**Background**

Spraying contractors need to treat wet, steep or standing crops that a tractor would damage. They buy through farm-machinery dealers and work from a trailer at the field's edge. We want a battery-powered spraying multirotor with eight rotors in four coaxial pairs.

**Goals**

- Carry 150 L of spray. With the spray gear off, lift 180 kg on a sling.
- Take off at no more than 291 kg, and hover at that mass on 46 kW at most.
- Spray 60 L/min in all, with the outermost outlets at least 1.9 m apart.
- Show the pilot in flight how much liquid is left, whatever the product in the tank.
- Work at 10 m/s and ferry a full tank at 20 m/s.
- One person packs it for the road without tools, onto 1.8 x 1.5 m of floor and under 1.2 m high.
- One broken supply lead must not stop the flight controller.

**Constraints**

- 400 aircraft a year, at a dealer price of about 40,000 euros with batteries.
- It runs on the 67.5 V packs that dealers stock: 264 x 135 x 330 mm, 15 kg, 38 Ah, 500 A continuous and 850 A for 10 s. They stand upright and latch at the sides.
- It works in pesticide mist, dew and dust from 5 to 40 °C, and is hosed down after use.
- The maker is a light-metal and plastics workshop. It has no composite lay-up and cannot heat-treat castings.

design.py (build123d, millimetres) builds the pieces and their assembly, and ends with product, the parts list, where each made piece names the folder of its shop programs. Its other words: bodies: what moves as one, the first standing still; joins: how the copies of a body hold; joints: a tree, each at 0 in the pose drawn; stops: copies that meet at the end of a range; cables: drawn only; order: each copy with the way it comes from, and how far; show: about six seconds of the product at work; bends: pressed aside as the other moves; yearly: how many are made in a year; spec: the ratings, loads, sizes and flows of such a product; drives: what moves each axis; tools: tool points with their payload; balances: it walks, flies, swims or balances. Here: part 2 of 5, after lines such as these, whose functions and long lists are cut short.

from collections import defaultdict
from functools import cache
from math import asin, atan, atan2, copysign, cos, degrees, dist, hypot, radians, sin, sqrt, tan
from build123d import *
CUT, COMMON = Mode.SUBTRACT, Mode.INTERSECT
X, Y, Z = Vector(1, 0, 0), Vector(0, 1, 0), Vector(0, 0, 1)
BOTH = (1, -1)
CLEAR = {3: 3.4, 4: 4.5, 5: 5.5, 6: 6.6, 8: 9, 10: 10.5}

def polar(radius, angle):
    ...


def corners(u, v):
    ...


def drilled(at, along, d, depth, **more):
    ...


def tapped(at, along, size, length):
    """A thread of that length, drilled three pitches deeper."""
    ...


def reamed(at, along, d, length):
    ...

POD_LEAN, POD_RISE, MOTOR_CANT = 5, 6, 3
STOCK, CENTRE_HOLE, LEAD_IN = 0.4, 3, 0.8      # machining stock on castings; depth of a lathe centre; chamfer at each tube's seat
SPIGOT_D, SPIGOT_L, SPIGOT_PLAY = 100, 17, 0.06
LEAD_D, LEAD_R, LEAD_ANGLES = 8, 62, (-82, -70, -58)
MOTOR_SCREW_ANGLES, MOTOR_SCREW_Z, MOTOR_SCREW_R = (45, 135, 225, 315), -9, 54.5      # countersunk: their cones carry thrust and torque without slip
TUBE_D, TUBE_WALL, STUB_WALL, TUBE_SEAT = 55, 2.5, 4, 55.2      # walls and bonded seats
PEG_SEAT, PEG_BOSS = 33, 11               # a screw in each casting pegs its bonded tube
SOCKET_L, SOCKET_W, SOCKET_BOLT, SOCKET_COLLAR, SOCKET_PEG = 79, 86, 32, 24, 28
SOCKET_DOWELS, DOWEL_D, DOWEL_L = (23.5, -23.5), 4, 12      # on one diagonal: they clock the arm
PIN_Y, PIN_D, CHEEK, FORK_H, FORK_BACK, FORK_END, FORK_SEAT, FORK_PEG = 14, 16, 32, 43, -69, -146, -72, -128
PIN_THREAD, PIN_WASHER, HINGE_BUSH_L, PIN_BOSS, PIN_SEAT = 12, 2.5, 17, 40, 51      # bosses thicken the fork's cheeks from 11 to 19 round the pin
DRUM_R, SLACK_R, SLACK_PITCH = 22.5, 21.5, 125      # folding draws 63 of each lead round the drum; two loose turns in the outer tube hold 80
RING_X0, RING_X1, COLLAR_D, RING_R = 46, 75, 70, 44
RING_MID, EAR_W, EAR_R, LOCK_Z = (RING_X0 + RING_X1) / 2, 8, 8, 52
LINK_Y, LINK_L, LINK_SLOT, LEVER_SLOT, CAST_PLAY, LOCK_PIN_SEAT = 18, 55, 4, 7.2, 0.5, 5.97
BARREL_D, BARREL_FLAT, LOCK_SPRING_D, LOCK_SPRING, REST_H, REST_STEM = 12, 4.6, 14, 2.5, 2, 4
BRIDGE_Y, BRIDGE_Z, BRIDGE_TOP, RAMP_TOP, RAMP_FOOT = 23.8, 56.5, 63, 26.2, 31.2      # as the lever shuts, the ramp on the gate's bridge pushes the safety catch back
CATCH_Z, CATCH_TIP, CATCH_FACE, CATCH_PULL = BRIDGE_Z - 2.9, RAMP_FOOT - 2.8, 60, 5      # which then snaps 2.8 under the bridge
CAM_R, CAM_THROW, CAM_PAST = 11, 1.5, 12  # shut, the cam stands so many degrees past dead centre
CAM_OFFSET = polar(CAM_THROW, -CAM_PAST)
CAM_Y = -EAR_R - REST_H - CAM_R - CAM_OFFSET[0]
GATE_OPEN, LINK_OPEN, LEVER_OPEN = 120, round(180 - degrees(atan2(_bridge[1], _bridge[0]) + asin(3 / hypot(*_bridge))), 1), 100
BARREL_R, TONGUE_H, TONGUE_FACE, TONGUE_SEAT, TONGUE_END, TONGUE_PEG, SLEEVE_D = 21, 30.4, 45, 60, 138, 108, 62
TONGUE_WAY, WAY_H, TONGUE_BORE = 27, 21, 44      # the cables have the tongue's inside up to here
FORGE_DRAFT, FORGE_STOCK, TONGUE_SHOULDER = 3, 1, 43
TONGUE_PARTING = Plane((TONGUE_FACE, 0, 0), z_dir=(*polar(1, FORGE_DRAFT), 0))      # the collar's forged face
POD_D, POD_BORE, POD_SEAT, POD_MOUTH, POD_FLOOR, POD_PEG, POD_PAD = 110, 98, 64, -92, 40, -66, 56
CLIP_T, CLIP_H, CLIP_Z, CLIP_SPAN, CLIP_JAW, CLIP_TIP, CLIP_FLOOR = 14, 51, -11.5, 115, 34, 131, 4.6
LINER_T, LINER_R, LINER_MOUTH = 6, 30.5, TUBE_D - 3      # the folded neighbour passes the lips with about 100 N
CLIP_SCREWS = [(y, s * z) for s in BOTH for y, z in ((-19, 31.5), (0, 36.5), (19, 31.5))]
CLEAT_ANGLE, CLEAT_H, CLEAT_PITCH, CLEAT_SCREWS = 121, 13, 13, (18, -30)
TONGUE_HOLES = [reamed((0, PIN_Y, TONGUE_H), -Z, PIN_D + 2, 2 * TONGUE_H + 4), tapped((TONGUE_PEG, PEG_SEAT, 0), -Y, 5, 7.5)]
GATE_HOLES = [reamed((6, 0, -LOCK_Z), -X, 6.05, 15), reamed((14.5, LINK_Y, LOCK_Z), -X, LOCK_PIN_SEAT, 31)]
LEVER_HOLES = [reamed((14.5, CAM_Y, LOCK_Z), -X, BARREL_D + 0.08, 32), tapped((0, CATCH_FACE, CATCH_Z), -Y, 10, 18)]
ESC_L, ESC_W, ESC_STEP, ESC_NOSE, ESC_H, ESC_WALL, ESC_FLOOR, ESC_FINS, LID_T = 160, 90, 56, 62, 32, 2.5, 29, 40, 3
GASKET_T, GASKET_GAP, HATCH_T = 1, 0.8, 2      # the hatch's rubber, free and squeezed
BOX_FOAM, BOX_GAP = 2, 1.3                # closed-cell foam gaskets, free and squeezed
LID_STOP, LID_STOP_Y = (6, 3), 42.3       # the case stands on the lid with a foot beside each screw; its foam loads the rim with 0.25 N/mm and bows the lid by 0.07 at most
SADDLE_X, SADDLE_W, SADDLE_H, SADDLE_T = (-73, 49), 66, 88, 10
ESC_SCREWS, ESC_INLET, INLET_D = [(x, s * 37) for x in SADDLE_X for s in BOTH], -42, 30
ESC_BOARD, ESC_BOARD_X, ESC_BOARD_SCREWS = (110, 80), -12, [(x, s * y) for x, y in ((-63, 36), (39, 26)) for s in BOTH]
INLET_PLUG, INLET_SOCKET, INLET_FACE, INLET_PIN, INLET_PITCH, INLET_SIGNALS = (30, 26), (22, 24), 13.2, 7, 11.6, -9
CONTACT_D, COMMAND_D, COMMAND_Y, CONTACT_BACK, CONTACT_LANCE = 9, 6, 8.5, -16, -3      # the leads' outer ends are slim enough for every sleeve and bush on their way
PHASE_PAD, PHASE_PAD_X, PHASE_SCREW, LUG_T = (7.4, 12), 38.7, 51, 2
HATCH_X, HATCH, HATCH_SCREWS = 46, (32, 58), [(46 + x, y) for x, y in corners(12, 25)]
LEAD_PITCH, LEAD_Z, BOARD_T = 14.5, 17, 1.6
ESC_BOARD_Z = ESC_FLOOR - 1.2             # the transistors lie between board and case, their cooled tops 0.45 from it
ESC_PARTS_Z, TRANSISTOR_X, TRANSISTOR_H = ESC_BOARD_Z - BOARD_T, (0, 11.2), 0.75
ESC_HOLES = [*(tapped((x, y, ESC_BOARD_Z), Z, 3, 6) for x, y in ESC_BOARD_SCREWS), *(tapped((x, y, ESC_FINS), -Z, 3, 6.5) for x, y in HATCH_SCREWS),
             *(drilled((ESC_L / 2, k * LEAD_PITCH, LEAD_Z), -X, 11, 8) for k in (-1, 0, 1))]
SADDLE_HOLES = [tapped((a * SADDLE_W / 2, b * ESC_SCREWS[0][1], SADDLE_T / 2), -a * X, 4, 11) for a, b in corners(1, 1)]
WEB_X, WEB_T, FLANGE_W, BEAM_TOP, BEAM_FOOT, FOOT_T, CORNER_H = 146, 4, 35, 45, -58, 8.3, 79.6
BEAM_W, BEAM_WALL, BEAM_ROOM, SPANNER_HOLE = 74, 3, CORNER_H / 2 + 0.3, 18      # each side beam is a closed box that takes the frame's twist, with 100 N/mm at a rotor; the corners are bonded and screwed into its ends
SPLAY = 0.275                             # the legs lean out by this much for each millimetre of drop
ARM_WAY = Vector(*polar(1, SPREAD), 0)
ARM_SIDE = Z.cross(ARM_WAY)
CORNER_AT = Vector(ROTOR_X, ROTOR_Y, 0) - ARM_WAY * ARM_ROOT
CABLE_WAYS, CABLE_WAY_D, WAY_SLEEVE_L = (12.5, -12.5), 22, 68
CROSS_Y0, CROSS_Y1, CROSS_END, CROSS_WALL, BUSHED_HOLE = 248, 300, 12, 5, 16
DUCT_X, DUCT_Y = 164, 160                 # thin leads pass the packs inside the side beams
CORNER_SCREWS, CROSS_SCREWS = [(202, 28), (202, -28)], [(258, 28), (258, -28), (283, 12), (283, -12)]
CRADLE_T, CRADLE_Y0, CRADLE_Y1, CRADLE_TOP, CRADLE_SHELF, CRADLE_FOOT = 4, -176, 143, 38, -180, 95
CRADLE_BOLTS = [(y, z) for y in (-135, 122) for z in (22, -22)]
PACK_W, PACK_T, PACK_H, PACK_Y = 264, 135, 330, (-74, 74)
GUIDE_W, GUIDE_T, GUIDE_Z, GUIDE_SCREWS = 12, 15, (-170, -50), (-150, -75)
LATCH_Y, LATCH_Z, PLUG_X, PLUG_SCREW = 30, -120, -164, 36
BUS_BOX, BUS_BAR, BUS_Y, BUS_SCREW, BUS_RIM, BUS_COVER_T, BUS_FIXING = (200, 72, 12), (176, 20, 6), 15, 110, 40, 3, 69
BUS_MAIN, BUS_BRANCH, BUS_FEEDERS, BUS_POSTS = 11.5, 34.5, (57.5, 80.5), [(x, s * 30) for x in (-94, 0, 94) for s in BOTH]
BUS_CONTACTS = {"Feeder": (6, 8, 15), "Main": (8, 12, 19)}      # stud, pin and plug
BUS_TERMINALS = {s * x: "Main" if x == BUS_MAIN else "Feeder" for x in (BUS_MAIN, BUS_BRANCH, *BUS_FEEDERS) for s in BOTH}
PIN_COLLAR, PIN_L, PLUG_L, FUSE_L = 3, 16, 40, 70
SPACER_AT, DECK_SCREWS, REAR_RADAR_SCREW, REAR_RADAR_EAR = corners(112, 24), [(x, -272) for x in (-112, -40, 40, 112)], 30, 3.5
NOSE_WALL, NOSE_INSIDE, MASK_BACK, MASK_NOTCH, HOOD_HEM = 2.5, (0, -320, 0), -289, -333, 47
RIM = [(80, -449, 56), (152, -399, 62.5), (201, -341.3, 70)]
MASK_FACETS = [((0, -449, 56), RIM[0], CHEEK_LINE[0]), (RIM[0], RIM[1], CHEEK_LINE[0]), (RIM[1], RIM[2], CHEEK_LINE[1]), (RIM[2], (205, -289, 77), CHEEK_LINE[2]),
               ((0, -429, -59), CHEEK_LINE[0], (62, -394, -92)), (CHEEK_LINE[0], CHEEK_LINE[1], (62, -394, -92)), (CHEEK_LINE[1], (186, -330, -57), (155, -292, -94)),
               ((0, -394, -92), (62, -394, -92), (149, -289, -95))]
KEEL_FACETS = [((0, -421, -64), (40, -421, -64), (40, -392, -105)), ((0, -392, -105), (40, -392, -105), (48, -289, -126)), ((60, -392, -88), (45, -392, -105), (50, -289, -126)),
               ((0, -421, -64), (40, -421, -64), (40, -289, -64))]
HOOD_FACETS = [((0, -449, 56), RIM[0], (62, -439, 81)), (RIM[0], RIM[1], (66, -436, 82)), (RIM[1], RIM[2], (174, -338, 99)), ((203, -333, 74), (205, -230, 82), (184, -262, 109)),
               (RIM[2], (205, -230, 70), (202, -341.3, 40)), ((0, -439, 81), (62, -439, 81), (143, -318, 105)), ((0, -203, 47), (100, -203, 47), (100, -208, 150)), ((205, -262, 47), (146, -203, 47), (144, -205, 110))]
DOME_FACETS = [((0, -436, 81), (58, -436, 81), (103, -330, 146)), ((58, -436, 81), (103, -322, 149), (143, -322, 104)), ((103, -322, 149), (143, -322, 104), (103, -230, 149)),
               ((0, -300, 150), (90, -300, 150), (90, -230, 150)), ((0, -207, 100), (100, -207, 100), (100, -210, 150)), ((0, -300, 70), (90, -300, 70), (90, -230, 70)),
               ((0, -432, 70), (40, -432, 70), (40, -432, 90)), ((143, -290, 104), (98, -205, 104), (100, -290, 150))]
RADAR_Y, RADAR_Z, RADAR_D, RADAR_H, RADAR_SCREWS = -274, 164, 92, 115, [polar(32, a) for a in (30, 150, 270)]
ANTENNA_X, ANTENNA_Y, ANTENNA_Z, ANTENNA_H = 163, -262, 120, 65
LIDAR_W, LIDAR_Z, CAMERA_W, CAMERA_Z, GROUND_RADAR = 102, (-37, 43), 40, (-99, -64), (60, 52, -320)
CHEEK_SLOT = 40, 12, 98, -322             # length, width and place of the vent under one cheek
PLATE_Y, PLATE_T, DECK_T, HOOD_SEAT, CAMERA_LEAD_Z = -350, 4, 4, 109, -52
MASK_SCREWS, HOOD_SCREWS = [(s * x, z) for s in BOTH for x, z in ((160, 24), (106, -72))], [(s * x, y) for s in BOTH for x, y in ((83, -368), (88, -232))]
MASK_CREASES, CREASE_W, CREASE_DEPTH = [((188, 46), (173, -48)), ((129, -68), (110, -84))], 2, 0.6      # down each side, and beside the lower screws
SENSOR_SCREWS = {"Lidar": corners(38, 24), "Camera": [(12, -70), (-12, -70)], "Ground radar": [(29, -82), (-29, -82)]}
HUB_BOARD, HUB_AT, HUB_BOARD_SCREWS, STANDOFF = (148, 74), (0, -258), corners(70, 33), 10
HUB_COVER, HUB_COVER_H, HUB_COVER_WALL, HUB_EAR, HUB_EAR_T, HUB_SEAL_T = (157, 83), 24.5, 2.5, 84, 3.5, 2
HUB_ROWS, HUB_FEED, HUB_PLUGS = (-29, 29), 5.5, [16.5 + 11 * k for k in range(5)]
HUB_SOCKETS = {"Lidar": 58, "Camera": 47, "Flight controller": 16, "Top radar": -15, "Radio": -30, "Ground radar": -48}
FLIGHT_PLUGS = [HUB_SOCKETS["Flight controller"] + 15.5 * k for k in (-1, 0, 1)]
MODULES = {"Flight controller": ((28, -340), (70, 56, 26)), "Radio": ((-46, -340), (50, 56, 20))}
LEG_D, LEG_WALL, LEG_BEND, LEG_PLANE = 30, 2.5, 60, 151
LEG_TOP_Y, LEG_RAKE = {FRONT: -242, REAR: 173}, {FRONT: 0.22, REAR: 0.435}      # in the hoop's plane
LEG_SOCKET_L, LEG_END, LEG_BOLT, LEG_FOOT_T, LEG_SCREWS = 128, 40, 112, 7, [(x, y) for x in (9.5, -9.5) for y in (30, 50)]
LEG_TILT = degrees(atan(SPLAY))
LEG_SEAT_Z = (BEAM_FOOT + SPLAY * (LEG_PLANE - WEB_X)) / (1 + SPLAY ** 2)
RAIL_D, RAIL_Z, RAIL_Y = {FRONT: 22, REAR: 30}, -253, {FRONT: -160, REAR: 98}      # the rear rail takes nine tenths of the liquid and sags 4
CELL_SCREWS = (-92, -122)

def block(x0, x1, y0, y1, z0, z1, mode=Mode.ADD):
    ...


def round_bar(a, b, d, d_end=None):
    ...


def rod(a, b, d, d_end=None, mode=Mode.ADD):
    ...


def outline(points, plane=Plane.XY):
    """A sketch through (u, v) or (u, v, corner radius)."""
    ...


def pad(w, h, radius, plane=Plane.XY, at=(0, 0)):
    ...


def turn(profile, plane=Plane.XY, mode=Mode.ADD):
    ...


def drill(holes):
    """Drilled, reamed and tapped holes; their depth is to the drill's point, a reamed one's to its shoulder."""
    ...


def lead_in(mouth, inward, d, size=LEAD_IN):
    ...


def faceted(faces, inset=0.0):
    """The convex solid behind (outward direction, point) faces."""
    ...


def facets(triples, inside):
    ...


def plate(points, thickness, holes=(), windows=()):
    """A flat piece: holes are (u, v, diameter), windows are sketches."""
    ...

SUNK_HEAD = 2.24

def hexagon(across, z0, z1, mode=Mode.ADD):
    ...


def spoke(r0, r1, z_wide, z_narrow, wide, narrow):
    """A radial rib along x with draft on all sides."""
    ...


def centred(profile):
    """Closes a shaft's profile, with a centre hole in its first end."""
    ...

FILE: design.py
def tongue_way():
    """The cables' way past the barrel, sunk by the die that draws toward -y."""
    lean, tangent = tan(radians(FORGE_DRAFT)), Vector(0, PIN_Y) + Vector(*polar(BARREL_R, -FORGE_DRAFT))
    with BuildPart() as way:
        with BuildSketch():
            Polygon((-30, -30), (TONGUE_FACE + 30 * lean, -30), (TONGUE_FACE - TONGUE_WAY * lean, TONGUE_WAY), (tangent.X + (TONGUE_WAY - tangent.Y) * lean, TONGUE_WAY), tangent, (-30, PIN_Y), align=None)
            with Locations((0, PIN_Y)):
                Circle(BARREL_R, mode=CUT)
        extrude(amount=30, both=True)
        extrude(outline([(TONGUE_WAY, -WAY_H), (TONGUE_WAY, WAY_H), (TONGUE_WAY - 60, WAY_H + 60 * lean), (TONGUE_WAY - 60, -WAY_H - 60 * lean)], Plane.YZ), 60, both=True, mode=COMMON)
        floor, wall = way.faces().sort_by(Axis.Y)[-1], way.faces().sort_by(Axis.X)[-1]
        fillet([edge for edge in set(floor.edges() + wall.edges()) if edge.center().Y > -20 and edge.center().X > BARREL_R + 5], 3)
    return way.part


@cache
def tongue_forging():
    """Forged solid, drawn along y. The dies part on the sleeve's axis, and from the shoulder on, on the eye's."""
    lean, ridge, collar, sleeve = tan(radians(FORGE_DRAFT)), TONGUE_H + 3, COLLAR_D / 2 + FORGE_STOCK, SLEEVE_D / 2
    back, flank = PIN_Y + BARREL_R, ridge - 40 * lean
    with BuildPart() as drum:      # the cables wrap round it when the arm folds
        turn([(0, -WAY_H), (BARREL_R - 0.5, -WAY_H), (DRUM_R, 2 - WAY_H), (DRUM_R, WAY_H - 2), (BARREL_R - 0.5, WAY_H), (0, WAY_H)], Plane((0, PIN_Y, 0)))
        extrude(outline([(-30, -30), (BARREL_R - 2, -30), (BARREL_R - 2, back), (-30, back)]), 30, both=True, mode=COMMON)
    with BuildPart() as shank:
        turn([(0, 40), (collar - 3, 40), (collar - 3, TONGUE_SHOULDER - 1), (collar, TONGUE_SHOULDER + 2), (collar, 77), (sleeve, 92), (sleeve, TONGUE_END + FORGE_STOCK), (0, TONGUE_END + FORGE_STOCK + 2.5)], Plane.YZ)
        split(bisect_by=TONGUE_PARTING)
        rod((TONGUE_PEG, 29, 0), (TONGUE_PEG, PEG_SEAT, 0), PEG_BOSS + 1, PEG_BOSS)
    with BuildPart() as tongue:
        with BuildSketch():
            with Locations((0, PIN_Y)):
                Circle(BARREL_R)
            Polygon(Vector(0, PIN_Y) + Vector(*polar(BARREL_R, -104)), (TONGUE_FACE + 16 * lean, -16), (TONGUE_FACE - back * lean, back), (0, back), align=None)
        extrude(amount=ridge, both=True)
        extrude(outline([(PIN_Y - 40, -flank), (PIN_Y, -ridge), (PIN_Y + 40, -flank), (PIN_Y + 40, flank), (PIN_Y, ridge), (PIN_Y - 40, flank)], Plane.YZ), 60, both=True, mode=COMMON)
        add(tongue_way(), mode=CUT)
        add([drum.part, shank.part])
    return tongue.part


def make_hinge_tongue():
    # Full thrust, 840 N m, puts 48 MPa across the eye and 160 at the mouth of its bore, against a yield of 240; the hover, half of that
    with BuildPart() as tongue:
        add(tongue_forging())
        for s in BOTH:
            block(-30, RING_X0, -40, 40, s * TONGUE_H, s * 40, CUT)
        turn([(COLLAR_D / 2, TONGUE_SHOULDER), (55, TONGUE_SHOULDER), (55, 150), (0, 150), (0, TONGUE_END), (COLLAR_D / 2, TONGUE_END)], Plane.YZ, CUT)
        rod((TONGUE_SHOULDER, 0, 0), (TONGUE_END, 0, 0), TONGUE_BORE, mode=CUT)
        rod((TONGUE_SEAT, 0, 0), (TONGUE_END, 0, 0), TUBE_SEAT, mode=CUT)
        lead_in((TONGUE_END, 0, 0), -X, TUBE_SEAT)
        drill(TONGUE_HOLES)
    return tongue.part


def pin_profile():
    r, thread, shoulder, tip = PIN_D / 2 - 0.02, PIN_THREAD / 2, 0.3 - PIN_SEAT, -PIN_SEAT - 11
    return [(thread - 0.9, tip), (thread, tip + 0.9), (thread, shoulder), (r - 0.6, shoulder), (r, shoulder + 0.6), (r, PIN_SEAT), (12, PIN_SEAT), (12, PIN_SEAT + 2.5), (11, PIN_SEAT + 3.5)]


def make_hinge_pin():
    profile = pin_profile()
    with BuildPart() as pin:
        turn(centred(profile))
        shoulder = profile[2][1]
        turn([(4.7, shoulder - 2.8), (7, shoulder - 2.8), (7, shoulder), (4.7, shoulder)], mode=CUT)      # thread relief
    return pin.part


def make_hinge_bush():
    with BuildPart() as bush:      # ISO 3547 flanged bush
        bore, r = PIN_D / 2 + 0.01, PIN_D / 2 + 1.03
        turn([(bore, 1 - HINGE_BUSH_L), (r - 0.4, 1 - HINGE_BUSH_L), (r, 2 - HINGE_BUSH_L), (r, 0), (12, 0), (12, 1), (bore + 0.4, 1), (bore, 0.6)])
    return bush.part


@cache
def gate_casting():
    half, near = (RING_X1 - RING_X0) / 2, EAR_R + CAST_PLAY
    with BuildPart() as gate:
        with BuildSketch(Plane.YZ):
            Circle(RING_R)
            Polygon((near, -60), (60, -60), (60, 60), (LINK_Y - 8, 60), (LINK_Y - 8, 0), (near, 0), align=None, mode=COMMON)
            Polygon((near, -30), (near, -LOCK_Z), (15, -LOCK_Z), (30, -30), align=None)
            Polygon((LINK_Y - 8, 30), (30, 30), (RAMP_FOOT, BRIDGE_Z + 0.5), (RAMP_TOP, BRIDGE_TOP), (LINK_Y - 3, BRIDGE_TOP), (LINK_Y - 8, 57), align=None)
            Circle(COLLAR_D / 2, mode=CUT)
        extrude(amount=half, both=True)
        with BuildSketch(Plane.YZ):
            with Locations((0, -LOCK_Z)):
                Circle(7.5)
            Polygon((0, 7.5 - LOCK_Z), (3.75, -6.5 - LOCK_Z), (15, -LOCK_Z), (12, 7.5 - LOCK_Z), align=None)
        extrude(amount=half - EAR_W - CAST_PLAY, both=True)
        extrude(outline([(0, 44.5), (40, 44.5), (40, BRIDGE_Z), (BRIDGE_Y, BRIDGE_Z), (BRIDGE_Y, 70), (0, 70)], Plane.YZ), LINK_SLOT, both=True, mode=CUT)
        extrude(outline([(2, 45.5), (10.6, 41), (10.6, LOCK_Z - 3), (2, LOCK_Z - 3)], Plane.YZ), 5.5, both=True)      # the link lies on this rest
    return gate.part


def make_lock_gate():
    with BuildPart() as gate:
        add(gate_casting())
        drill(GATE_HOLES)
    return gate.part


def lever_slot():
    """Room for the link and its springs, whose rim meets the slot's end when the lever is open."""
    near, far = (Vector(y, LOCK_SPRING_D / 2).rotate(Axis.Z, -LEVER_OPEN) + Vector(CAM_Y, LOCK_Z) for y in (-BARREL_FLAT, -30))
    return Solid.extrude(outline([(-60, 30), (0, 30), (0, near.Y), (near.X, near.Y), (far.X, far.Y), (-60, far.Y)], Plane.YZ.offset(-LEVER_SLOT)), 2 * LEVER_SLOT * X)


@cache
def lever_casting():
    half, y, z = (RING_X1 - RING_X0) / 2, CAM_Y + CAM_OFFSET[0], LOCK_Z + CAM_OFFSET[1]
    with BuildPart() as lever:
        with BuildSketch(Plane.YZ):
            with Locations((y, z)):
                Circle(CAM_R)
            add(outline([(y, z), (y + CAM_R - 1.2, z), (y + CAM_R - 1.2, 63.6), (20, 63.6), (20.6, BRIDGE_TOP), (42, BRIDGE_TOP, 8), (53.5, 40, 16), (67.5, 30), (70.5, 34), (60.5, 44, 14), (46, 68, 18), (-14, 71, 24), (y - 7.6, z + 7.9)]))
        extrude(amount=half, both=True)
        extrude(outline([(half, -40), (half, 10), (10, 75), (-10, 75), (-half, 10), (-half, -40)]), 80, mode=COMMON)
        rod((0, 46.5, CATCH_Z), (0, CATCH_FACE, CATCH_Z), 15)
        add(lever_slot(), mode=CUT)
    return lever.part


def make_lock_lever():
    with BuildPart() as lever:
        add(lever_casting())
        drill(LEVER_HOLES)
    return lever.part


def make_lock_link():
    with BuildPart() as link:      # DIN 444 eye bolt, its shank along -y
        rod((-3.5, 0, 0), (3.5, 0, 0), 14)
        rod((0, 0, 0), (0, -LINK_L, 0), 6)
        rod((-4, 0, 0), (4, 0, 0), 6.06, mode=CUT)
    return link.part


def make_cam_barrel():
    with BuildPart() as barrel:
        rod((-14.5, 0, 0), (14.5, 0, 0), BARREL_D)
        rod((0, -7, 0), (0, 7, 0), 6.1, mode=CUT)
        block(-LEVER_SLOT, LEVER_SLOT, -7, -BARREL_FLAT, -6, 6, CUT)      # the seat of the springs
    return barrel.part


def make_cam_rest():
    # The hardened cam bears on two of these with 700 MPa
    with BuildPart() as rest:
        turn([(0, -3), (REST_STEM / 2 - 0.3, -3), (REST_STEM / 2, -2.6), (REST_STEM / 2, 0), (EAR_W / 2, 0), (EAR_W / 2, REST_H - 0.2), (EAR_W / 2 - 0.2, REST_H), (0, REST_H)])
    return rest.part


def make_catch_body():
    """z runs out from the lever's face; the plunger's spring lies behind its collar."""
    with BuildPart() as body:
        hexagon(12, 0, 4)
        rod((0, 0, -22), (0, 0, 0), 10)
        Hole(2.55)
        rod((0, 0, -19), (0, 0, CATCH_PULL - 16), 7.1, mode=CUT)
    return body.part


def make_catch_plunger():
    tip = CATCH_TIP - CATCH_FACE
    with BuildPart() as plunger:
        turn([(0, tip), (1.9, tip), (2.5, tip + 0.6), (2.5, -19), (3.5, -19), (3.5, -16), (2.5, -16), (2.5, 4), (4.5, 4), (4.5, 8), (7, 9), (7, 12, 1), (0, 12)])
    return plunger.part


POD_SLEEVE = Plane(Rot(0, POD_LEAN, 0) * Pos(0, 0, -POD_RISE))      # the tube's frame, seen from the pod's barrel


def motor_seat(level, hand):
    """The two motors of a pod are canted opposite ways, for yaw."""
    return Pos(0, 0, level * POD_SEAT) * Rot(-level * hand * MOTOR_CANT + 90 * (1 - level), 0, 0)


def pod_holes(hand):
    seats = [Plane(motor_seat(level, hand)) for level in BOTH]
    return [*(drilled(seat.from_local_coords((*polar(POD_D / 2 + 1.5, a), MOTOR_SCREW_Z)), -seat.x_dir * cos(radians(a)) - seat.y_dir * sin(radians(a)), CLEAR[6], 11,
                      countersink=round(6 * SUNK_HEAD + POD_D + 3 - 2 * MOTOR_SCREW_R, 2)) for seat in seats for a in MOTOR_SCREW_ANGLES),
            *(tapped((POD_PAD, y, CLIP_Z + z), -X, 5, 19) for y, z in CLIP_SCREWS),
            *(tapped((*polar(POD_D / 2, s * CLEAT_ANGLE), z), (*polar(-1, s * CLEAT_ANGLE), 0), 3, 7) for s in BOTH for z in CLEAT_SCREWS), tapped(POD_SLEEVE.from_local_coords((POD_PEG, hand * PEG_SEAT, 0)), -hand * Y, 5, 7.5)]


@cache
def pod_casting(hand):
    along = lambda x: POD_SLEEVE.from_local_coords((x, 0, 0))
    with BuildPart() as pod:
        with BuildSketch():
            Circle(POD_D / 2)
            Polygon((40, -37), (POD_PAD, -25), (POD_PAD, 25), (40, 37), align=None)
        extrude(amount=POD_SEAT + 8, both=True)
        for level in BOTH:
            split(bisect_by=Plane(motor_seat(level, hand)).offset(1), keep=Keep.BOTTOM)
            mouth, way = level * (POD_SEAT + 4) * Z, level * POD_SLEEVE.z_dir      # each end is cored square to the tube
            core = round_bar(mouth + 10 * way, mouth - (mouth - POD_SLEEVE.origin).dot(way) * way, POD_BORE - 1)
            add(core & round_bar(-99 * Z, 99 * Z, POD_BORE), mode=CUT)
        rod(along(POD_MOUTH), along(0), 64)
        rod(along(POD_PEG), along(POD_PEG) + hand * PEG_SEAT * Y, PEG_BOSS)
        add(round_bar(along(0), along(POD_PAD), 64) & round_bar(-POD_SEAT * Z, POD_SEAT * Z, POD_D - 4))
        rod(along(POD_MOUTH), along(POD_FLOOR), TUBE_SEAT - 2 * STOCK, mode=CUT)
        rod(along(POD_FLOOR), along(POD_FLOOR + 7), 49, 42, CUT)
    return pod.part


def make_pod(hand):
    with BuildPart() as pod:
        add(pod_casting(hand))
        for level in BOTH:
            r = SPIGOT_D / 2
            turn([(0, -SPIGOT_L - 1), (r, -SPIGOT_L - 1), (r, -0.5), (r + 0.5, 0), (70, 0), (70, 5), (0, 5)], Plane(motor_seat(level, hand)), CUT)
        rod(*(POD_SLEEVE.from_local_coords((x, 0, 0)) for x in (POD_MOUTH, POD_FLOOR)), TUBE_SEAT, mode=CUT)
        lead_in(POD_SLEEVE.from_local_coords((POD_MOUTH, 0, 0)), POD_SLEEVE.x_dir, TUBE_SEAT)
        drill(pod_holes(hand))
    return pod.part


def clip_outline(inset):
    with BuildSketch() as sketch:
        half = [(inset - 42, CLIP_H - inset, 8 - inset), (52, CLIP_H - inset, 12), (CLIP_TIP - inset, 45 - inset)]
        add(outline([*((p[0], -p[1], *p[2:]) for p in half), *half[::-1]]))
        with Locations((CLIP_SPAN + 20, 0)):
            SlotCenterToCenter(40, 2 * (CLIP_JAW + inset), mode=CUT)
    return sketch.sketch.face()


def clip_recess(s, grow):
    return pad(58 + 2 * grow, 60 + 2 * grow, 10 + grow, at=(0, s * 52))


def clip_room(wall):
    with BuildPart() as room:
        extrude(clip_outline(wall), CLIP_T - wall, taper=1)
        for s in BOTH:
            extrude(clip_recess(s, wall), CLIP_T, taper=-1, mode=CUT)
    return room.part


def make_arm_clip():
    """Its liner snaps over the neighbouring arm when both are folded."""
    with BuildPart() as clip:
        extrude(clip_outline(0), CLIP_T, taper=1)
        add(clip_room(3), mode=CUT)
        for s in BOTH:
            extrude(Pos(0, 0, CLIP_FLOOR) * clip_recess(s, 0), CLIP_T, taper=-1, mode=CUT)
        for angle in (110, 135, 158, 180, 202, 225, 250):      # ribs round the jaw
            reach = {110: 48.5, 135: 68, 158: 84, 180: 155.5}[180 - abs(180 - angle)]
            add(Pos(CLIP_SPAN, 0) * Rot(0, 0, angle) * spoke(CLIP_JAW + 1, reach, CLIP_T - 2, 1, 2.2, 1.6))
        hoop = outline([(CLIP_JAW + 10.2, 1), (CLIP_JAW + 11.8, 1), (CLIP_JAW + 12.1, CLIP_T - 2), (CLIP_JAW + 9.9, CLIP_T - 2)], Plane.XZ)
        add(Pos(CLIP_SPAN, 0) * Rot(0, 0, 110) * Solid.revolve(hoop, 140, Axis.Z))
        add(Pos(62, 0) * Rot(0, 0, 90) * spoke(3 - CLIP_H, CLIP_H - 3, CLIP_T - 2, 1, 2.2, 1.6))
        with Locations(*CLIP_SCREWS):
            Hole(CLEAR[5] / 2)
    return clip.part

def make_clip_liner():
    lip = [(0, LINER_R), (10, LINER_MOUTH / 2), (12, LINER_MOUTH / 2), (CLIP_TIP - CLIP_SPAN, LINER_R)]
    with BuildSketch() as sketch:
        Circle(CLIP_JAW)
        Circle(LINER_R, mode=CUT)
        split(bisect_by=Plane.YZ, keep=Keep.BOTTOM)
        for s in BOTH:
            add(outline([(x, s * y) for x, y in (*lip, (lip[-1][0], CLIP_JAW), (0, CLIP_JAW))]))
    return plate(sketch.sketch.face(), LINER_T)


def make_saddle():
    with BuildPart() as saddle:
        add(saddle_blank())
        drill(SADDLE_HOLES)
    return saddle.part


def saddle_blank():
    return plate(pad(SADDLE_W, SADDLE_H, 3), SADDLE_T, [(0, 0, TUBE_SEAT + 0.1)])


def esc_plan(wall):
    """The body and its narrower nose."""
    body = ESC_STEP + ESC_L / 2
    return [pad(body - 2 * wall, ESC_W - 2 * wall, 7 - wall, at=(ESC_STEP - body / 2, 0)), pad(60 - 2 * wall, ESC_NOSE - 2 * wall, 5 - wall, at=(ESC_L / 2 - 30, 0))]


def esc_room(wall):
    with BuildPart() as room:
        for plan in esc_plan(wall):
            extrude(plan, ESC_FLOOR if wall else ESC_H, taper=2)
    return room.part


def lid_stops():
    return [(x, copysign(LID_STOP_Y, y)) for x, y in ESC_SCREWS]


@cache
def esc_casting():
    with BuildPart() as case:
        add(esc_room(0))
        top, rise = Plane.XY.offset(ESC_H), ESC_FINS - ESC_H
        with Locations(*((x, 0) for x in (*(-7 + 4.6 * k for k in range(8)), *(-54.5 + 4.6 * k for k in range(5))))):      # cooling fins
            add(Rot(0, 0, 90) * spoke(2 - ESC_W / 2, ESC_W / 2 - 2, ESC_H, ESC_FINS, 2.4, 1.6))
        extrude(pad(22, ESC_W - 4, 2, top, (-21.5, 0)), rise, taper=3)
        extrude(pad(7.6, ESC_W - 4, 2, top, (ESC_BOARD_SCREWS[0][0], 0)), rise, taper=3)
        extrude(pad(HATCH[0] + 1, HATCH[1] + 1, 3, top, (HATCH_X, 0)), rise, taper=2)
        add(esc_room(ESC_WALL), mode=CUT)
        floor = Plane.XY.offset(ESC_FLOOR)
        extrude(pad(16, ESC_W - 10, 2, floor, (-21.5, 0)), 8.5, taper=3, mode=CUT)
        extrude(pad(24, 43, 3, floor, (HATCH_X, 0)), 12, taper=3, mode=CUT)
        for x, y in ESC_SCREWS:      # screw bosses fill the corners
            boss = Solid.extrude_taper(pad(18, 18, 4, at=(x + copysign(4.5, x), y + copysign(4.5, y))), (ESC_FLOOR + 1) * Z, -1)
            add(boss & Solid.extrude_taper(esc_plan(1)[0], ESC_H * Z, 2))
            rod((x, y, 0), (x, y, ESC_H), 5.9, 4.4, mode=CUT)
        with Locations(*ESC_BOARD_SCREWS):
            rod((0, 0, ESC_BOARD_Z), (0, 0, ESC_FLOOR), 5.6, 6)
        for at in lid_stops():
            extrude(pad(*LID_STOP, 1.2, at=at), -BOX_GAP, taper=3)
    return case.part


def make_controller_case():
    with BuildPart() as case:
        add(esc_casting())
        drill(ESC_HOLES)
    return case.part


def make_controller_lid():
    body, nose = esc_plan(0)
    return plate((body + nose).face(), LID_T, [*((x, y, CLEAR[4]) for x, y in ESC_SCREWS), (ESC_INLET, 0, INLET_D)])


def make_lid_gasket():
    body, nose = esc_plan(0)
    return plate((body + nose).face(), BOX_FOAM, [(x, y, CLEAR[4]) for x, y in ESC_SCREWS],
                 [pad(100, ESC_W - 14, 5, at=(sum(SADDLE_X) / 2, 0)), *(pad(LID_STOP[0], LID_STOP[1] + 4, 1.2, at=(x, y + copysign(2, y))) for x, y in lid_stops())])


def make_hatch_gasket():
    return plate(pad(*HATCH, 4), GASKET_T, [(x - HATCH_X, y, CLEAR[3]) for x, y in HATCH_SCREWS], [pad(22, 40, 3)])


def make_terminal_hatch():
    return plate(pad(*HATCH, 4), HATCH_T, [(x - HATCH_X, y, CLEAR[3]) for x, y in HATCH_SCREWS])


def make_board(size, screws, middle=(0, 0)):
    return plate(pad(*size, 0, at=middle), BOARD_T, [(x, y, 3.2) for x, y in screws])


def make_controller_board():
    return make_board(ESC_BOARD, ESC_BOARD_SCREWS, (ESC_BOARD_X, 0))


def make_thermal_pad():
    with BuildPart() as sheet:
        block(-12, 33, -30, 30, ESC_BOARD_Z - 0.1, ESC_FLOOR + 0.1)
        for x in TRANSISTOR_X:      # the two rows press into it
            block(x - 3.4, x + 3.4, -28.8, 28.8, ESC_BOARD_Z - 0.1, ESC_BOARD_Z + TRANSISTOR_H, CUT)
    return sheet.part


def make_lead_grommet():
    with BuildPart() as grommet:
        block(ESC_L / 2, ESC_L / 2 + 3, -24, 24, LEAD_Z - 9, LEAD_Z + 9)
        for y, z in corners(LEAD_PITCH / 2, 6.5):      # rivets of its flange
            rod((ESC_L / 2, y, LEAD_Z + z), (ESC_L / 2 + 4.5, y, LEAD_Z + z), 4)
        for k in (-1, 0, 1):
            turn([(LEAD_D / 2, -4.8), (5.4, -4.8), (6.2, -3.4), (5.7, -3.4), (5.7, 2), (6.5, 2), (6, 12), (LEAD_D / 2, 12)], Plane((ESC_L / 2, k * LEAD_PITCH, LEAD_Z), z_dir=X))
            rod((ESC_L / 2 - 5, k * LEAD_PITCH, LEAD_Z), (ESC_L / 2 + 9, k * LEAD_PITCH, LEAD_Z), LEAD_D + 0.2, mode=CUT)
    return grommet.part


def make_inlet_grommet():
    # Lines the holes in the arm tube and the controller's lid
    r, crown = INLET_D / 2, (TUBE_D - SADDLE_W) / 2 - LID_T
    with BuildPart() as grommet:
        turn([(r - 2, crown - 8), (r - 0.5, crown - 8), (r, crown - 7), (r, crown), (r + 3, crown), (r + 3, -LID_T), (r, -LID_T), (r, 0.5), (r - 0.5, 1.5), (r - 2, 1.5)])
    return grommet.part


def inlet_pins():
    return [(s * INLET_PITCH / 2, 0) for s in BOTH]


def make_inlet_plug():
    # The leads are threaded through frame and arm with their contacts on, and click into it from behind; a release tool frees them. It floats in the grommet, and the controller plugs onto it
    r, seat = INLET_D / 2 - 2, 1.5 - BOX_GAP
    with BuildPart() as plug:
        extrude(pad(*INLET_PLUG, 3, Plane.XY.offset(seat)), INLET_FACE - seat)
        turn([(0, seat - 20), (r - 0.5, seat - 20), (r + 0.5, seat - 18.1), (r + 0.05, seat - 18.1), (r + 0.05, seat), (0, seat)])
        for at, d in [*((at, CONTACT_D) for at in inlet_pins()), ((0, COMMAND_Y), COMMAND_D)]:
            bore = d / 2 + 0.05
            turn([(0, seat - 20), (bore + 0.5, seat - 20), (bore, seat - 19.5), (bore, CONTACT_LANCE - 2), (bore - 0.45, CONTACT_LANCE), (bore, CONTACT_LANCE), (bore, INLET_FACE - 1),
                  (bore - 0.9, INLET_FACE - 1), (bore - 0.3, INLET_FACE), (0, INLET_FACE)], Plane((*at, 0)), CUT)
    return plug.part


def make_inlet_contact(d):
    r, front = d / 2, INLET_FACE - 1
    with BuildPart() as contact:
        turn([(0, CONTACT_BACK), (r, CONTACT_BACK), (r, CONTACT_LANCE - 2.2), (r - 0.5, CONTACT_LANCE - 2.2), (r - 0.5, CONTACT_LANCE + 0.1), (r, CONTACT_LANCE + 0.1), (r, front - 0.4), (r - 0.4, front),
              (r - 0.95, front), (r - 0.95, 1), (0, 1)])
    return contact.part


def make_inlet_socket():
    with BuildPart() as socket:
        extrude(pad(*INLET_SOCKET, 3, Plane.XY.offset(INLET_FACE + 0.3)), ESC_PARTS_Z - INLET_FACE - 0.3)
        with Locations(*inlet_pins()):
            turn([(0, 2), (INLET_PIN / 2 - 1, 2), (INLET_PIN / 2, 3), (INLET_PIN / 2, INLET_FACE + 1), (0, INLET_FACE + 1)])
        rod((0, COMMAND_Y, 6), (0, COMMAND_Y, INLET_FACE + 1), COMMAND_D - 2)      # four signal pins in a keyed shroud
    return socket.part


def make_phase_block():
    # Its three screws stand beyond the board's edge, under the hatch
    back, seat = PHASE_PAD_X - PHASE_PAD[0] / 2, LEAD_Z - LUG_T
    with BuildPart() as terminals:
        block(back, back + PHASE_PAD[0], -21, 21, seat - 8, ESC_PARTS_Z)
        block(back, PHASE_SCREW + 5, -21, 21, seat - 8, seat)
        with GridLocations(0, LEAD_PITCH, 1, 2):      # barriers
            block(back, PHASE_SCREW + 5, -1, 1, seat, LEAD_Z + 7)
        tap_bought("Phase block")
    return terminals.part


def make_cable_lug():
    with BuildPart() as lug:
        extrude(pad(16, 9, 2, Plane.XY.offset(-LUG_T), (3, 0)), LUG_T)
        rod((6, 0, 0), (22, 0, 0), 9)
        rod((9, 0, 0), (22, 0, 0), 6.6, mode=CUT)
        Hole(2.65)
    return lug.part


def make_lead_cleat():
    middle = sum(CLEAT_SCREWS) / 2
    with BuildPart() as cleat:
        extrude(pad(56, 8, 3, at=(middle, 0)), 8)
        block(middle - 20, middle + 20, -4, 4, 0, CLEAT_H)
        for k in (-1, 0, 1):
            rod((middle + k * CLEAT_PITCH, -5, CLEAT_H / 2), (middle + k * CLEAT_PITCH, 5, CLEAT_H / 2), LEAD_D + 0.6, mode=CUT)
        with Locations(*((x, 0) for x in CLEAT_SCREWS)):
            Hole(CLEAR[3] / 2)
    return cleat.part


def make_whip_antenna():
    with BuildPart() as whip:
        rod((-14, 0, 0), (14, 0, 0), TUBE_D + 9)
        block(-14, 14, -9, 9, -50, -28)
        for s in BOTH:      # the clamp's screws
            rod((s * 9, -11.5, -42), (s * 9, 11.5, -42), 5.5)
        turn([(0, -50), (5, -50), (5, -72), (6.5, -74), (6.5, -84), (4.6, -92), (4, -197), (0, -197)])
        rod((-14, 0, 0), (14, 0, 0), TUBE_D, mode=CUT)
    return whip.part


# ================================================================ frame

_skin = BEAM_ROOM + BEAM_WALL
BEAM_SECTION = [(0, BEAM_FOOT), (FLANGE_W, BEAM_FOOT + SPLAY * FLANGE_W), (FLANGE_W + 5, -_skin), (BEAM_W - 2, -_skin), (BEAM_W, 2 - _skin), (BEAM_W, _skin - 2), (BEAM_W - 2, _skin),
                (FLANGE_W + 2, _skin), (FLANGE_W, BEAM_TOP), (0, BEAM_TOP)]
BEAM_VOID = [(WEB_T, BEAM_FOOT + FOOT_T + SPLAY * WEB_T), (FLANGE_W, -BEAM_ROOM), (BEAM_W - BEAM_WALL, -BEAM_ROOM), (BEAM_W - BEAM_WALL, BEAM_ROOM), (WEB_T, BEAM_ROOM)]


def leg_seat(side, end):
    """Where a leg meets the beam's foot: y points to the frame's middle, z up the hoop's plane."""
    return Pos(side * (LEG_PLANE - SPLAY * LEG_SEAT_Z), LEG_TOP_Y[end], LEG_SEAT_Z) * Rot(0, -side * LEG_TILT, 0) * Rot(0, 0, 90 + 90 * end)


def beam_holes(side):
    through = lambda y, z, d: drilled((side * WEB_X, y, z), side * X, d, WEB_T + 4)
    holes = [*(through(end * y, z, CLEAR[8]) for end in BOTH for y, z in CORNER_SCREWS + CROSS_SCREWS), *(through(y, z, CLEAR[5]) for y, z in CRADLE_BOLTS),
             *(drilled((side * WEB_X, end * DUCT_Y, 0), side * X, BUSHED_HOLE, 10) for end in BOTH),
             *(drilled((side * (WEB_X + BEAM_W), y, z), -side * X, SPANNER_HOLE, 10) for y, z in CRADLE_BOLTS)]
    for end in BOTH:
        web = CORNER_AT + ARM_WAY * ((WEB_X - CORNER_AT.X) / ARM_WAY.X - 10)
        holes += [drilled((side * web.X, end * web.Y, z), (side * ARM_WAY.X, end * ARM_WAY.Y, 0), CABLE_WAY_D + 1, 33) for z in CABLE_WAYS]
        seat = Plane(leg_seat(side, end))
        holes += [tapped(seat.from_local_coords((x, y, 0)), seat.z_dir, 5, 10) for x, y in LEG_SCREWS]
    return holes + [tapped((PLUG_X, y + s * PLUG_SCREW, BEAM_TOP), -Z, 5, 7) for y in PACK_Y for s in BOTH if side < 0]


def make_side_beam(side):
    with BuildPart() as beam:
        extrude(outline([(side * (WEB_X + u), z) for u, z in BEAM_SECTION], Plane.XZ), 330, both=True)
        extrude(outline([(side * (WEB_X + u), z) for u, z in BEAM_VOID], Plane.XZ), 330, both=True, mode=CUT)
        for end in BOTH:
            split(bisect_by=Plane((side * CORNER_AT.X, end * CORNER_AT.Y, 0), z_dir=(side * ARM_WAY.X, end * ARM_WAY.Y, 0)), keep=Keep.BOTTOM)
        drill(beam_holes(side))
    return beam.part


def corner_outline(face, web, back):
    """A right triangle between the socket's face, the beam's web and a back wall, each moved in by so much."""
    def meet(along=None, across=None):
        if along is None:
            along = (WEB_X + WEB_T + web - CORNER_AT.X - ARM_SIDE.X * across) / ARM_WAY.X
        if across is None:
            across = (WEB_X + WEB_T + web - CORNER_AT.X - ARM_WAY.X * along) / ARM_SIDE.X
        point = CORNER_AT + ARM_WAY * along + ARM_SIDE * across
        return point.X, point.Y, 3
    return [meet(along=-face), meet(across=back - 44), meet(-face, back - 44)]


CORNER_PROFILE, CORNER_VOID = corner_outline(0, 0, 0), corner_outline(13, 9, 6.5)
CORNER_HOLES = [*(tapped(CORNER_AT + ARM_SIDE * u + Z * z, -ARM_WAY, 8, 21) for u, z in corners(SOCKET_BOLT, SOCKET_BOLT)),
                *(tapped((WEB_X + WEB_T, y, z), X, 8, deep) for screws, deep in ((CORNER_SCREWS, 14.5), (CROSS_SCREWS, 12)) for y, z in screws),
                *(drilled(CORNER_AT + Z * z, -ARM_WAY, CABLE_WAY_D, 70) for z in CABLE_WAYS), *(reamed(CORNER_AT + (ARM_SIDE + Z) * u, -ARM_WAY, DOWEL_D - 0.03, 7) for u in SOCKET_DOWELS)]


def make_frame_corner():
    with BuildPart() as corner:
        extrude(outline(CORNER_PROFILE), CORNER_H / 2, both=True)
        extrude(outline(CORNER_VOID), CORNER_H / 2, both=True, mode=CUT)
        drill(CORNER_HOLES)
    return corner.part


def make_way_sleeve():
    # Keeps the feeders off the corner's and the beam's edges
    r = CABLE_WAY_D / 2
    with BuildPart() as sleeve:
        turn([(r - 1.2, -WAY_SLEEVE_L), (r - 0.6, -WAY_SLEEVE_L), (r + 0.05, 2 - WAY_SLEEVE_L), (r + 0.05, 0), (r + 1, 0), (r + 1, 1.5), (r - 1.2, 1.5)])
    return sleeve.part


CROSSBEAM_HOLES = [*(drilled((s * WEB_X, y, z), -s * X, CLEAR[8], CROSS_END + 4) for s in BOTH for y, z in CROSS_SCREWS), *(tapped((x, -y, BEAM_TOP), -Z, 4, CROSS_WALL + 2.5) for x, y in DECK_SCREWS),
                   *(tapped((x, CROSS_Y1, z), -Y, 4, CROSS_WALL + 2.5) for x, z in SPACER_AT + [(s * x, 0) for s in BOTH for x in (BUS_SCREW, REAR_RADAR_SCREW)])]


@cache
def crossbeam_casting():
    with BuildPart() as beam:
        block(-WEB_X - STOCK, WEB_X + STOCK, CROSS_Y0, CROSS_Y1, -BEAM_TOP, BEAM_TOP)
        extrude(pad(2 * (WEB_X - CROSS_END), 2 * (BEAM_TOP - CROSS_WALL), 4, Plane.XZ.offset(CROSS_WALL - CROSS_Y1)), CROSS_Y1 - CROSS_Y0, mode=CUT)
    return beam.part


def make_crossbeam():
    with BuildPart() as beam:
        add(crossbeam_casting())
        block(-WEB_X, WEB_X, CROSS_Y0, CROSS_Y1, -BEAM_TOP, BEAM_TOP, COMMON)
        drill(CROSSBEAM_HOLES)
    return beam.part


def cradle_holes():
    return [*((y, z, CLEAR[5]) for y, z in CRADLE_BOLTS), *((y, z, CLEAR[5]) for y in PACK_Y for z in GUIDE_SCREWS), *((y, z, CLEAR[6]) for y in RAIL_Y.values() for z in CELL_SCREWS), (-DUCT_Y, 0, BUSHED_HOLE + 6)]


def cradle_windows():
    """(y, z, width, height): two for the packs' latches, the others for lightness."""
    return [*((y - LATCH_Y, LATCH_Z - 8, 26, 16) for y in PACK_Y), (0, -105, 50, 96), (0, -5, 190, 56)]


def make_pack_cradle(side):
    inner, bend = WEB_X - CRADLE_T, CRADLE_T
    section = [(WEB_X, CRADLE_TOP), (inner, CRADLE_TOP), (inner, CRADLE_SHELF, bend), (CRADLE_FOOT, CRADLE_SHELF), (CRADLE_FOOT, CRADLE_SHELF - CRADLE_T), (WEB_X, CRADLE_SHELF - CRADLE_T, bend + CRADLE_T)]
    with BuildPart() as cradle:
        extrude(outline([(side * p[0], *p[1:]) for p in section], Plane.XZ.offset(-CRADLE_Y1)), CRADLE_Y1 - CRADLE_Y0)
        for y, z, d in cradle_holes():
            rod((side * 140, y, z), (side * 150, y, z), d, mode=CUT)
        for y, z, w, h in cradle_windows():
            extrude(pad(w, h, 3, Plane.YZ.offset(side * inner), (y, z)), 5, both=True, mode=CUT)
    return cradle.part


GUIDE_HOLES = [tapped((0, 0, z), -X, 5, 9) for z in GUIDE_SCREWS]


def make_pack_guide():
    with BuildPart() as guide:
        block(-GUIDE_T, 0, -GUIDE_W / 2, GUIDE_W / 2, *GUIDE_Z)
        drill(GUIDE_HOLES)
    return guide.part


PLUG_PINS, PLUG_TOP = (-18, -6, 6, 18), 92
HAND_WELL, BAR_TRAVEL = (120, 36), 8      # a gloved hand passes under the release bar


def make_battery_pack():
    w, t, shelf = PACK_W / 2, PACK_T / 2, CRADLE_SHELF
    with BuildPart() as pack:
        extrude(pad(PACK_W, PACK_T, 8, Plane.XY.offset(shelf)), 26)
        extrude(pad(PACK_W - 6, PACK_T - 6, 7, Plane.XY.offset(shelf)), PACK_H - 60)
        extrude(pad(PACK_W, PACK_T, 8, Plane.XY.offset(shelf + PACK_H - 68)), 44)
        with GridLocations(24, PACK_T - 6, 10, 2):      # cooling channels
            block(-2.5, 2.5, -5, 5, shelf + 32, shelf + PACK_H - 74, CUT)
        with Locations((0, 0, shelf)), GridLocations(24, 30, 7, 4):      # ribbed underside
            block(-10.5, 10.5, -13.5, 13.5, 0, 3, CUT)
        top = shelf + PACK_H
        bar = top - 9 - BAR_TRAVEL
        extrude(pad(HAND_WELL[0], HAND_WELL[1] + 20, 10, Plane.XZ, (0, bar - 6 - HAND_WELL[1] / 2 + 10)), t, both=True, mode=CUT)
        extrude(outline([(-75, top - 25), (-62, top, 8), (62, top, 8), (75, top - 25), (60, top - 25), (54, top - 9), (-54, top - 9), (-60, top - 25)], Plane.XZ), 12, both=True)
        block(PLUG_X - 18, -w + 5, -32, 32, PLUG_TOP + 0.5, top - 24)
        block(-62, 62, -7, 7, bar - 6, bar)      # release bar
        for y in PLUG_PINS:
            turn([(0, -25), (3, -25), (4, -24), (4, 1), (0, 1)], Plane((PLUG_X, y, PLUG_TOP)))
        for s in BOTH:
            block(s * (WEB_X - CRADLE_T - GUIDE_T - 0.4), s * 140, -GUIDE_W / 2 - 0.3, GUIDE_W / 2 + 0.3, shelf, GUIDE_Z[1] + 5, CUT)
            edge = WEB_X - CRADLE_T      # sprung latches catch in the cradle's windows
            extrude(outline([(s * (w - 4), -40), (s * (edge - 2), -48), (s * (edge - 2), LATCH_Z - 0.6), (s * (edge + 2.5), LATCH_Z - 0.6), (s * (edge - 4), LATCH_Z - 13), (s * (edge - 4), -52), (s * (w - 4), -46)],
                            Plane.XZ.offset(LATCH_Y)), 9, both=True)
    return pack.part


def make_pack_socket():
    with BuildPart() as socket:
        block(-16, 16, -43, 43, BEAM_TOP, BEAM_TOP + 5)
        block(-16, 16, -28, 28, BEAM_TOP, PLUG_TOP)
        for y in PLUG_PINS:      # the live contacts lie deep in these bores, out of a finger's reach
            rod((0, y, PLUG_TOP - 28), (0, y, PLUG_TOP), 8.1, mode=CUT)
            lead_in((0, y, PLUG_TOP), -Z, 8.1, 1)
        with GridLocations(0, 2 * PLUG_SCREW, 1, 2):
            rod((0, 0, BEAM_TOP), (0, 0, BEAM_TOP + 5), CLEAR[5], mode=CUT)
    return socket.part


def bus_post_cores():
    return [round_bar((x, y, 0), (x, y, BUS_RIM - 16), 5.2, 4.6) for x, y in BUS_POSTS]


def make_bus_box():
    """With its gasket, cover and plugs it shuts the bars in against spray and fingers."""
    length, width, seat = BUS_BOX
    with BuildPart() as box:
        extrude(pad(length, width, 6), BUS_RIM, taper=0.6)
        extrude(pad(2 * BUS_SCREW + 14, 14, 5), 2.5)
        extrude(pad(length - 6, width - 6, 3, Plane.XY.offset(2.5)), BUS_RIM, taper=-0.6, mode=CUT)
        add(spoke(-88, 88, 2, BUS_RIM - 10, 2.2, 1.5))      # keeps the two poles apart
        for x, y, high in [*((x, y, seat) for x, y in corners(BUS_FIXING, BUS_Y)), *((x, y, BUS_RIM) for x, y in BUS_POSTS)]:
            rod((x, y, 2), (x, y, high), 8.4, 7.6)
            rod((x, y, high), (x, y, max(2, high - 14)), 2.9, 2.6, CUT)
        add(bus_post_cores(), mode=CUT)
        for s in BOTH:
            rod((s * BUS_SCREW, 0, 0), (s * BUS_SCREW, 0, 3), CLEAR[4], mode=CUT)
    return box.part


BUS_HOLES = [tapped((x, 0, BUS_BAR[2]), -Z, BUS_CONTACTS[kind][0], BUS_BAR[2] + 2.5) for x, kind in BUS_TERMINALS.items()]


def bus_bar_blank():
    return plate(pad(*BUS_BAR[:2], 3), BUS_BAR[2], [(s * BUS_FIXING, 0, 4.5) for s in BOTH])


def make_bus_bar():
    with BuildPart() as bar:
        add(bus_bar_blank())
        drill(BUS_HOLES)
    return bar.part


def make_bus_cover(thickness):
    """The cover, and the gasket under it."""
    return plate(pad(*BUS_BOX[:2], 6), thickness, [*((x, y, 4) for x, y in BUS_POSTS), *((x, s * BUS_Y, BUS_CONTACTS[kind][2]) for x, kind in BUS_TERMINALS.items() for s in BOTH)])


def make_bus_pin(kind):
    stud, d, _ = BUS_CONTACTS[kind]
    with BuildPart() as pin:
        hexagon(d + 2, 0, PIN_COLLAR)
        turn([(0, -BUS_BAR[2]), (stud / 2, -BUS_BAR[2]), (stud / 2, 0), (d / 2, 0), (d / 2, PIN_COLLAR + PIN_L - 1), (d / 2 - 1, PIN_COLLAR + PIN_L), (0, PIN_COLLAR + PIN_L)])
    return pin.part


def make_bus_plug(kind, length):
    """From the bar's face: a crimped socket in a rubber boot, which the cover squeezes by an eighth of its wall between barb and collar."""
    _, pin, d = BUS_CONTACTS[kind]
    r, under, foot = d / 2, BUS_RIM - BUS_BOX[2] - BUS_BAR[2], PIN_COLLAR + 0.5
    over = under + BOX_GAP + BUS_COVER_T
    with BuildPart() as plug:
        turn([(pin / 2 + 0.8, foot), (r - 0.5, foot), (r - 0.3, under - 3), (r + 1, under - 0.5), (r + 0.5, under - 0.5), (r + 0.5, over), (r + 1.5, over), (r + 1.5, over + 3), (r, over + 3), (r, foot + length),
              (0, foot + length), (0, foot + PIN_L), (pin / 2 + 0.03, foot + PIN_L), (pin / 2 + 0.03, foot + 0.8)])
    return plug.part


def make_hole_bush():
    r = BUSHED_HOLE / 2
    with BuildPart() as bush:
        turn([(r - 2.5, -7), (r - 0.3, -7), (r + 0.7, -5.3), (r + 0.2, -5.3), (r + 0.2, 0), (r + 2, 0), (r + 2, 1.5), (r - 2.5, 1.5)])
    return bush.part


def make_rear_radar():
    with BuildPart() as radar:
        extrude(pad(76, 20, 5), REAR_RADAR_EAR)
        extrude(pad(48, 70, 6), 22, taper=4)
        with GridLocations(2 * REAR_RADAR_SCREW, 0, 2, 1):
            Hole(CLEAR[4] / 2)
    return radar.part


# ================================================================ nose

RIM_PLANE = Plane(Vector(RIM[0]), z_dir=(0, -0.13, 1))


def mask_body(inset):
    with BuildPart() as body:
        add(faceted([*facets(MASK_FACETS, NOSE_INSIDE), (Y, (0, -250, 0)), (Z, (0, 0, 120))], inset))
        add(faceted([*facets(KEEL_FACETS, (0, -340, -90)), (Y, (0, -255, 0))], inset))
    return body.part


def mask_notch():
    """Room for the arm sockets and the hood's skirt."""
    return Solid.extrude(outline([(MASK_NOTCH, 130), (MASK_NOTCH, -61), (MASK_BACK, -64), (MASK_BACK, -160), (-200, -160), (-200, 130)], Plane.YZ.offset(-250)), 500 * X)


def mask_wells():
    return [round_bar((x, PLATE_Y - PLATE_T - 2.5, z), (x, -420, z), 8.2, 9.6) for x, z in MASK_SCREWS]


def mask_windows():
    window = lambda width, low, high: Solid.extrude_taper(pad(width, high - low, 3, Plane.XZ.offset(380), (0, (low + high) / 2)), -85 * Y, -0.6)
    return [window(LIDAR_W - 1, LIDAR_Z[0] + 0.5, LIDAR_Z[1] - 0.5), window(CAMERA_W, *CAMERA_Z)]


def ground_window():
    w, h, y = GROUND_RADAR
    return Solid.extrude_taper(pad(w, h, 3, Plane((0, y, -108), x_dir=X, z_dir=-Z)), -70 * Z, -1)


def cheek_slot():
    return Solid.extrude_taper(pad(*CHEEK_SLOT[:2], 5, Plane((*CHEEK_SLOT[2:], -90), x_dir=X, z_dir=-Z)), -70 * Z, -1)


def make_nose_mask():
    outside = mask_body(0)
    with BuildPart() as mask:
        add(outside)
        lines = [Solid.extrude(pad(dist(a, b), CREASE_W, 0, Plane((s * (a[0] + b[0]) / 2, -335, (a[1] + b[1]) / 2), x_dir=(s * (b[0] - a[0]), 0, b[1] - a[1]), z_dir=-Y)), -120 * Y) for a, b in MASK_CREASES for s in BOTH]
        add([line - mask_body(CREASE_DEPTH) for line in lines], mode=CUT)
        add(mask_body(NOSE_WALL), mode=CUT)
        for x, z in MASK_SCREWS:
            add(round_bar((x, PLATE_Y - PLATE_T, z), (x, -420, z), 12, 13.6) & mask_body(NOSE_WALL / 2))
            rod((x, PLATE_Y, z), (x, PLATE_Y - PLATE_T - 3, z), CLEAR[4], mode=CUT)
        add([*mask_wells(), *mask_windows(), ground_window(), cheek_slot(), mask_notch()], mode=CUT)
        split(bisect_by=RIM_PLANE, keep=Keep.BOTTOM)
    return mask.part


def hood_body(inset):
    with BuildPart() as body:
        add(faceted([*facets(HOOD_FACETS, NOSE_INSIDE), (-Z, (0, 0, 30))], inset))
        add(faceted(facets(DOME_FACETS, (0, -300, 110)), inset))
        turn([(0, 130), (64 - inset, 130), (63 - inset, 149 - inset / 2), (51 - inset / 2, RADAR_Z - inset), (0, RADAR_Z - inset)], Plane((0, RADAR_Y, 0)))
        for s in BOTH:
            rod((s * ANTENNA_X, ANTENNA_Y, 88), (s * ANTENNA_X, ANTENNA_Y, ANTENNA_Z - inset), 52 - 2 * inset, 42 - 2 * inset)
    return body.part


def hood_hem():
    """All that lies under the hood's lower edge."""
    rim = lambda y: (y, RIM[0][2] + 0.2 + 0.13 * (y - RIM[0][1]))
    return Solid.extrude(outline([rim(-520), rim(MASK_NOTCH + 0.2), (MASK_NOTCH + 0.8, HOOD_HEM), (-130, HOOD_HEM), (-130, -40), (-520, -40)], Plane.YZ.offset(-280)), 560 * X)


def hood_wells():
    return [round_bar((x, y, HOOD_SEAT + 2.5), (x, y, 170), 8.2, 9.6) for x, y in HOOD_SCREWS]


def make_nose_hood():
    with BuildPart() as hood:
        add(hood_body(0))
        add(hood_body(NOSE_WALL), mode=CUT)
        core = hood_body(NOSE_WALL / 2)
        for x, y in HOOD_SCREWS:
            add(round_bar((x, y, HOOD_SEAT), (x, y, 170), 12, 13.6) & core)
            rod((x, y, HOOD_SEAT), (x, y, HOOD_SEAT + 3), CLEAR[4], mode=CUT)
        add([*hood_wells(), hood_hem()], mode=CUT)
        for x, y, d in [(0, 0, 24), *((x, y, CLEAR[4]) for x, y in RADAR_SCREWS)]:
            rod((x, RADAR_Y + y, RADAR_Z - 4), (x, RADAR_Y + y, RADAR_Z), d, mode=CUT)
        for s in BOTH:
            rod((s * ANTENNA_X, ANTENNA_Y, ANTENNA_Z - 4), (s * ANTENNA_X, ANTENNA_Y, ANTENNA_Z), 8.4, mode=CUT)
    return hood.part


SENSOR_PLATE_HOLES = [tapped((x, z, PLATE_T), -Z, 4, PLATE_T + 3) for x, z in MASK_SCREWS]

def sensor_plate_blank():
    half = [(44, -88, 3), (60, -84), (112, -80, 5), (166, 14, 5), (168, 43, 5)]
    holes = [(x, z, CLEAR[4]) for x, z in SPACER_AT + [p for points in SENSOR_SCREWS.values() for p in points]]
    return plate([*half, *((-p[0], *p[1:]) for p in reversed(half))], PLATE_T, [*holes, (0, 0, 26), (0, CAMERA_LEAD_Z, BUSHED_HOLE)], [pad(40, 84, 8, at=(s * 78, -10)) for s in BOTH])


def make_sensor_plate():
    with BuildPart() as sheet:
        add(sensor_plate_blank())
        drill(SENSOR_PLATE_HOLES)
    return sheet.part


def module_screws(name):
    (x, y), size = MODULES[name]
    return [(x, y + s * (size[1] / 2 + 5)) for s in BOTH]


def standoff_holes(places, thickness):
    return [reamed((x, y, thickness), -Z, 4.2, thickness + 2) for x, y in places]


HUB_POSTS = [(HUB_AT[0] + x, HUB_AT[1] + y) for x, y in HUB_BOARD_SCREWS]
DECK_HOLES = [*(tapped((x, y, DECK_T), -Z, 4, DECK_T + 3.5) for x, y in HOOD_SCREWS), *(tapped((x, y, DECK_T), -Z, 3, DECK_T + 2) for name in MODULES for x, y in module_screws(name)), *standoff_holes(HUB_POSTS, DECK_T),
              *(tapped((s * HUB_EAR, HUB_AT[1], DECK_T), -Z, 3, DECK_T + 2) for s in BOTH)]


def deck_blank():
    return plate([(125, -215, 6), (-125, -215, 6), (-125, -350, 6), (-96, -384, 6), (96, -384, 6), (125, -350, 6)], DECK_T, [*((x, y, CLEAR[4]) for x, y in DECK_SCREWS), *((s * 98, -322, 30) for s in BOTH)])


def make_avionics_deck():
    with BuildPart() as deck:
        add(deck_blank())
        drill(DECK_HOLES)
    return deck.part


def make_hub_board():
    return make_board(HUB_BOARD, HUB_BOARD_SCREWS)


def hub_plan():
    with BuildSketch() as sketch:
        RectangleRounded(*HUB_COVER, 5)
        SlotCenterToCenter(2 * HUB_EAR, 11)
    return sketch.sketch.face()


def hub_sockets():
    """(x, y, width, length) of the board's sealed sockets."""
    front = [*((x, 12.8) for x in FLIGHT_PLUGS), *((x, 12.8 if name == "Radio" else 8.4) for name, x in HUB_SOCKETS.items() if name != "Flight controller")]
    return [*((x, HUB_ROWS[0], w, 11.8 if w > 10 else 11) for x, w in front), *((s * x, HUB_ROWS[1], 8.4, 7 if x == HUB_FEED else 11) for x in (HUB_FEED, *HUB_PLUGS) for s in BOTH)]


def make_hub_cover():
    """Shuts the hub board in; only the mouths of its sealed sockets stand out."""
    inside = [size - 2 * HUB_COVER_WALL for size in HUB_COVER]
    with BuildPart() as cover:
        extrude(hub_plan(), HUB_EAR_T)
        extrude(pad(*HUB_COVER, 5), HUB_COVER_H)
        extrude(pad(*inside, 2.5), HUB_COVER_H - HUB_COVER_WALL, mode=CUT)
        for y in HUB_ROWS:
            extrude(pad(132, 14, 1, at=(0, y)), HUB_COVER_H, mode=CUT)
        with GridLocations(2 * HUB_EAR, 0, 2, 1):
            Hole(CLEAR[3] / 2)
    return cover.part
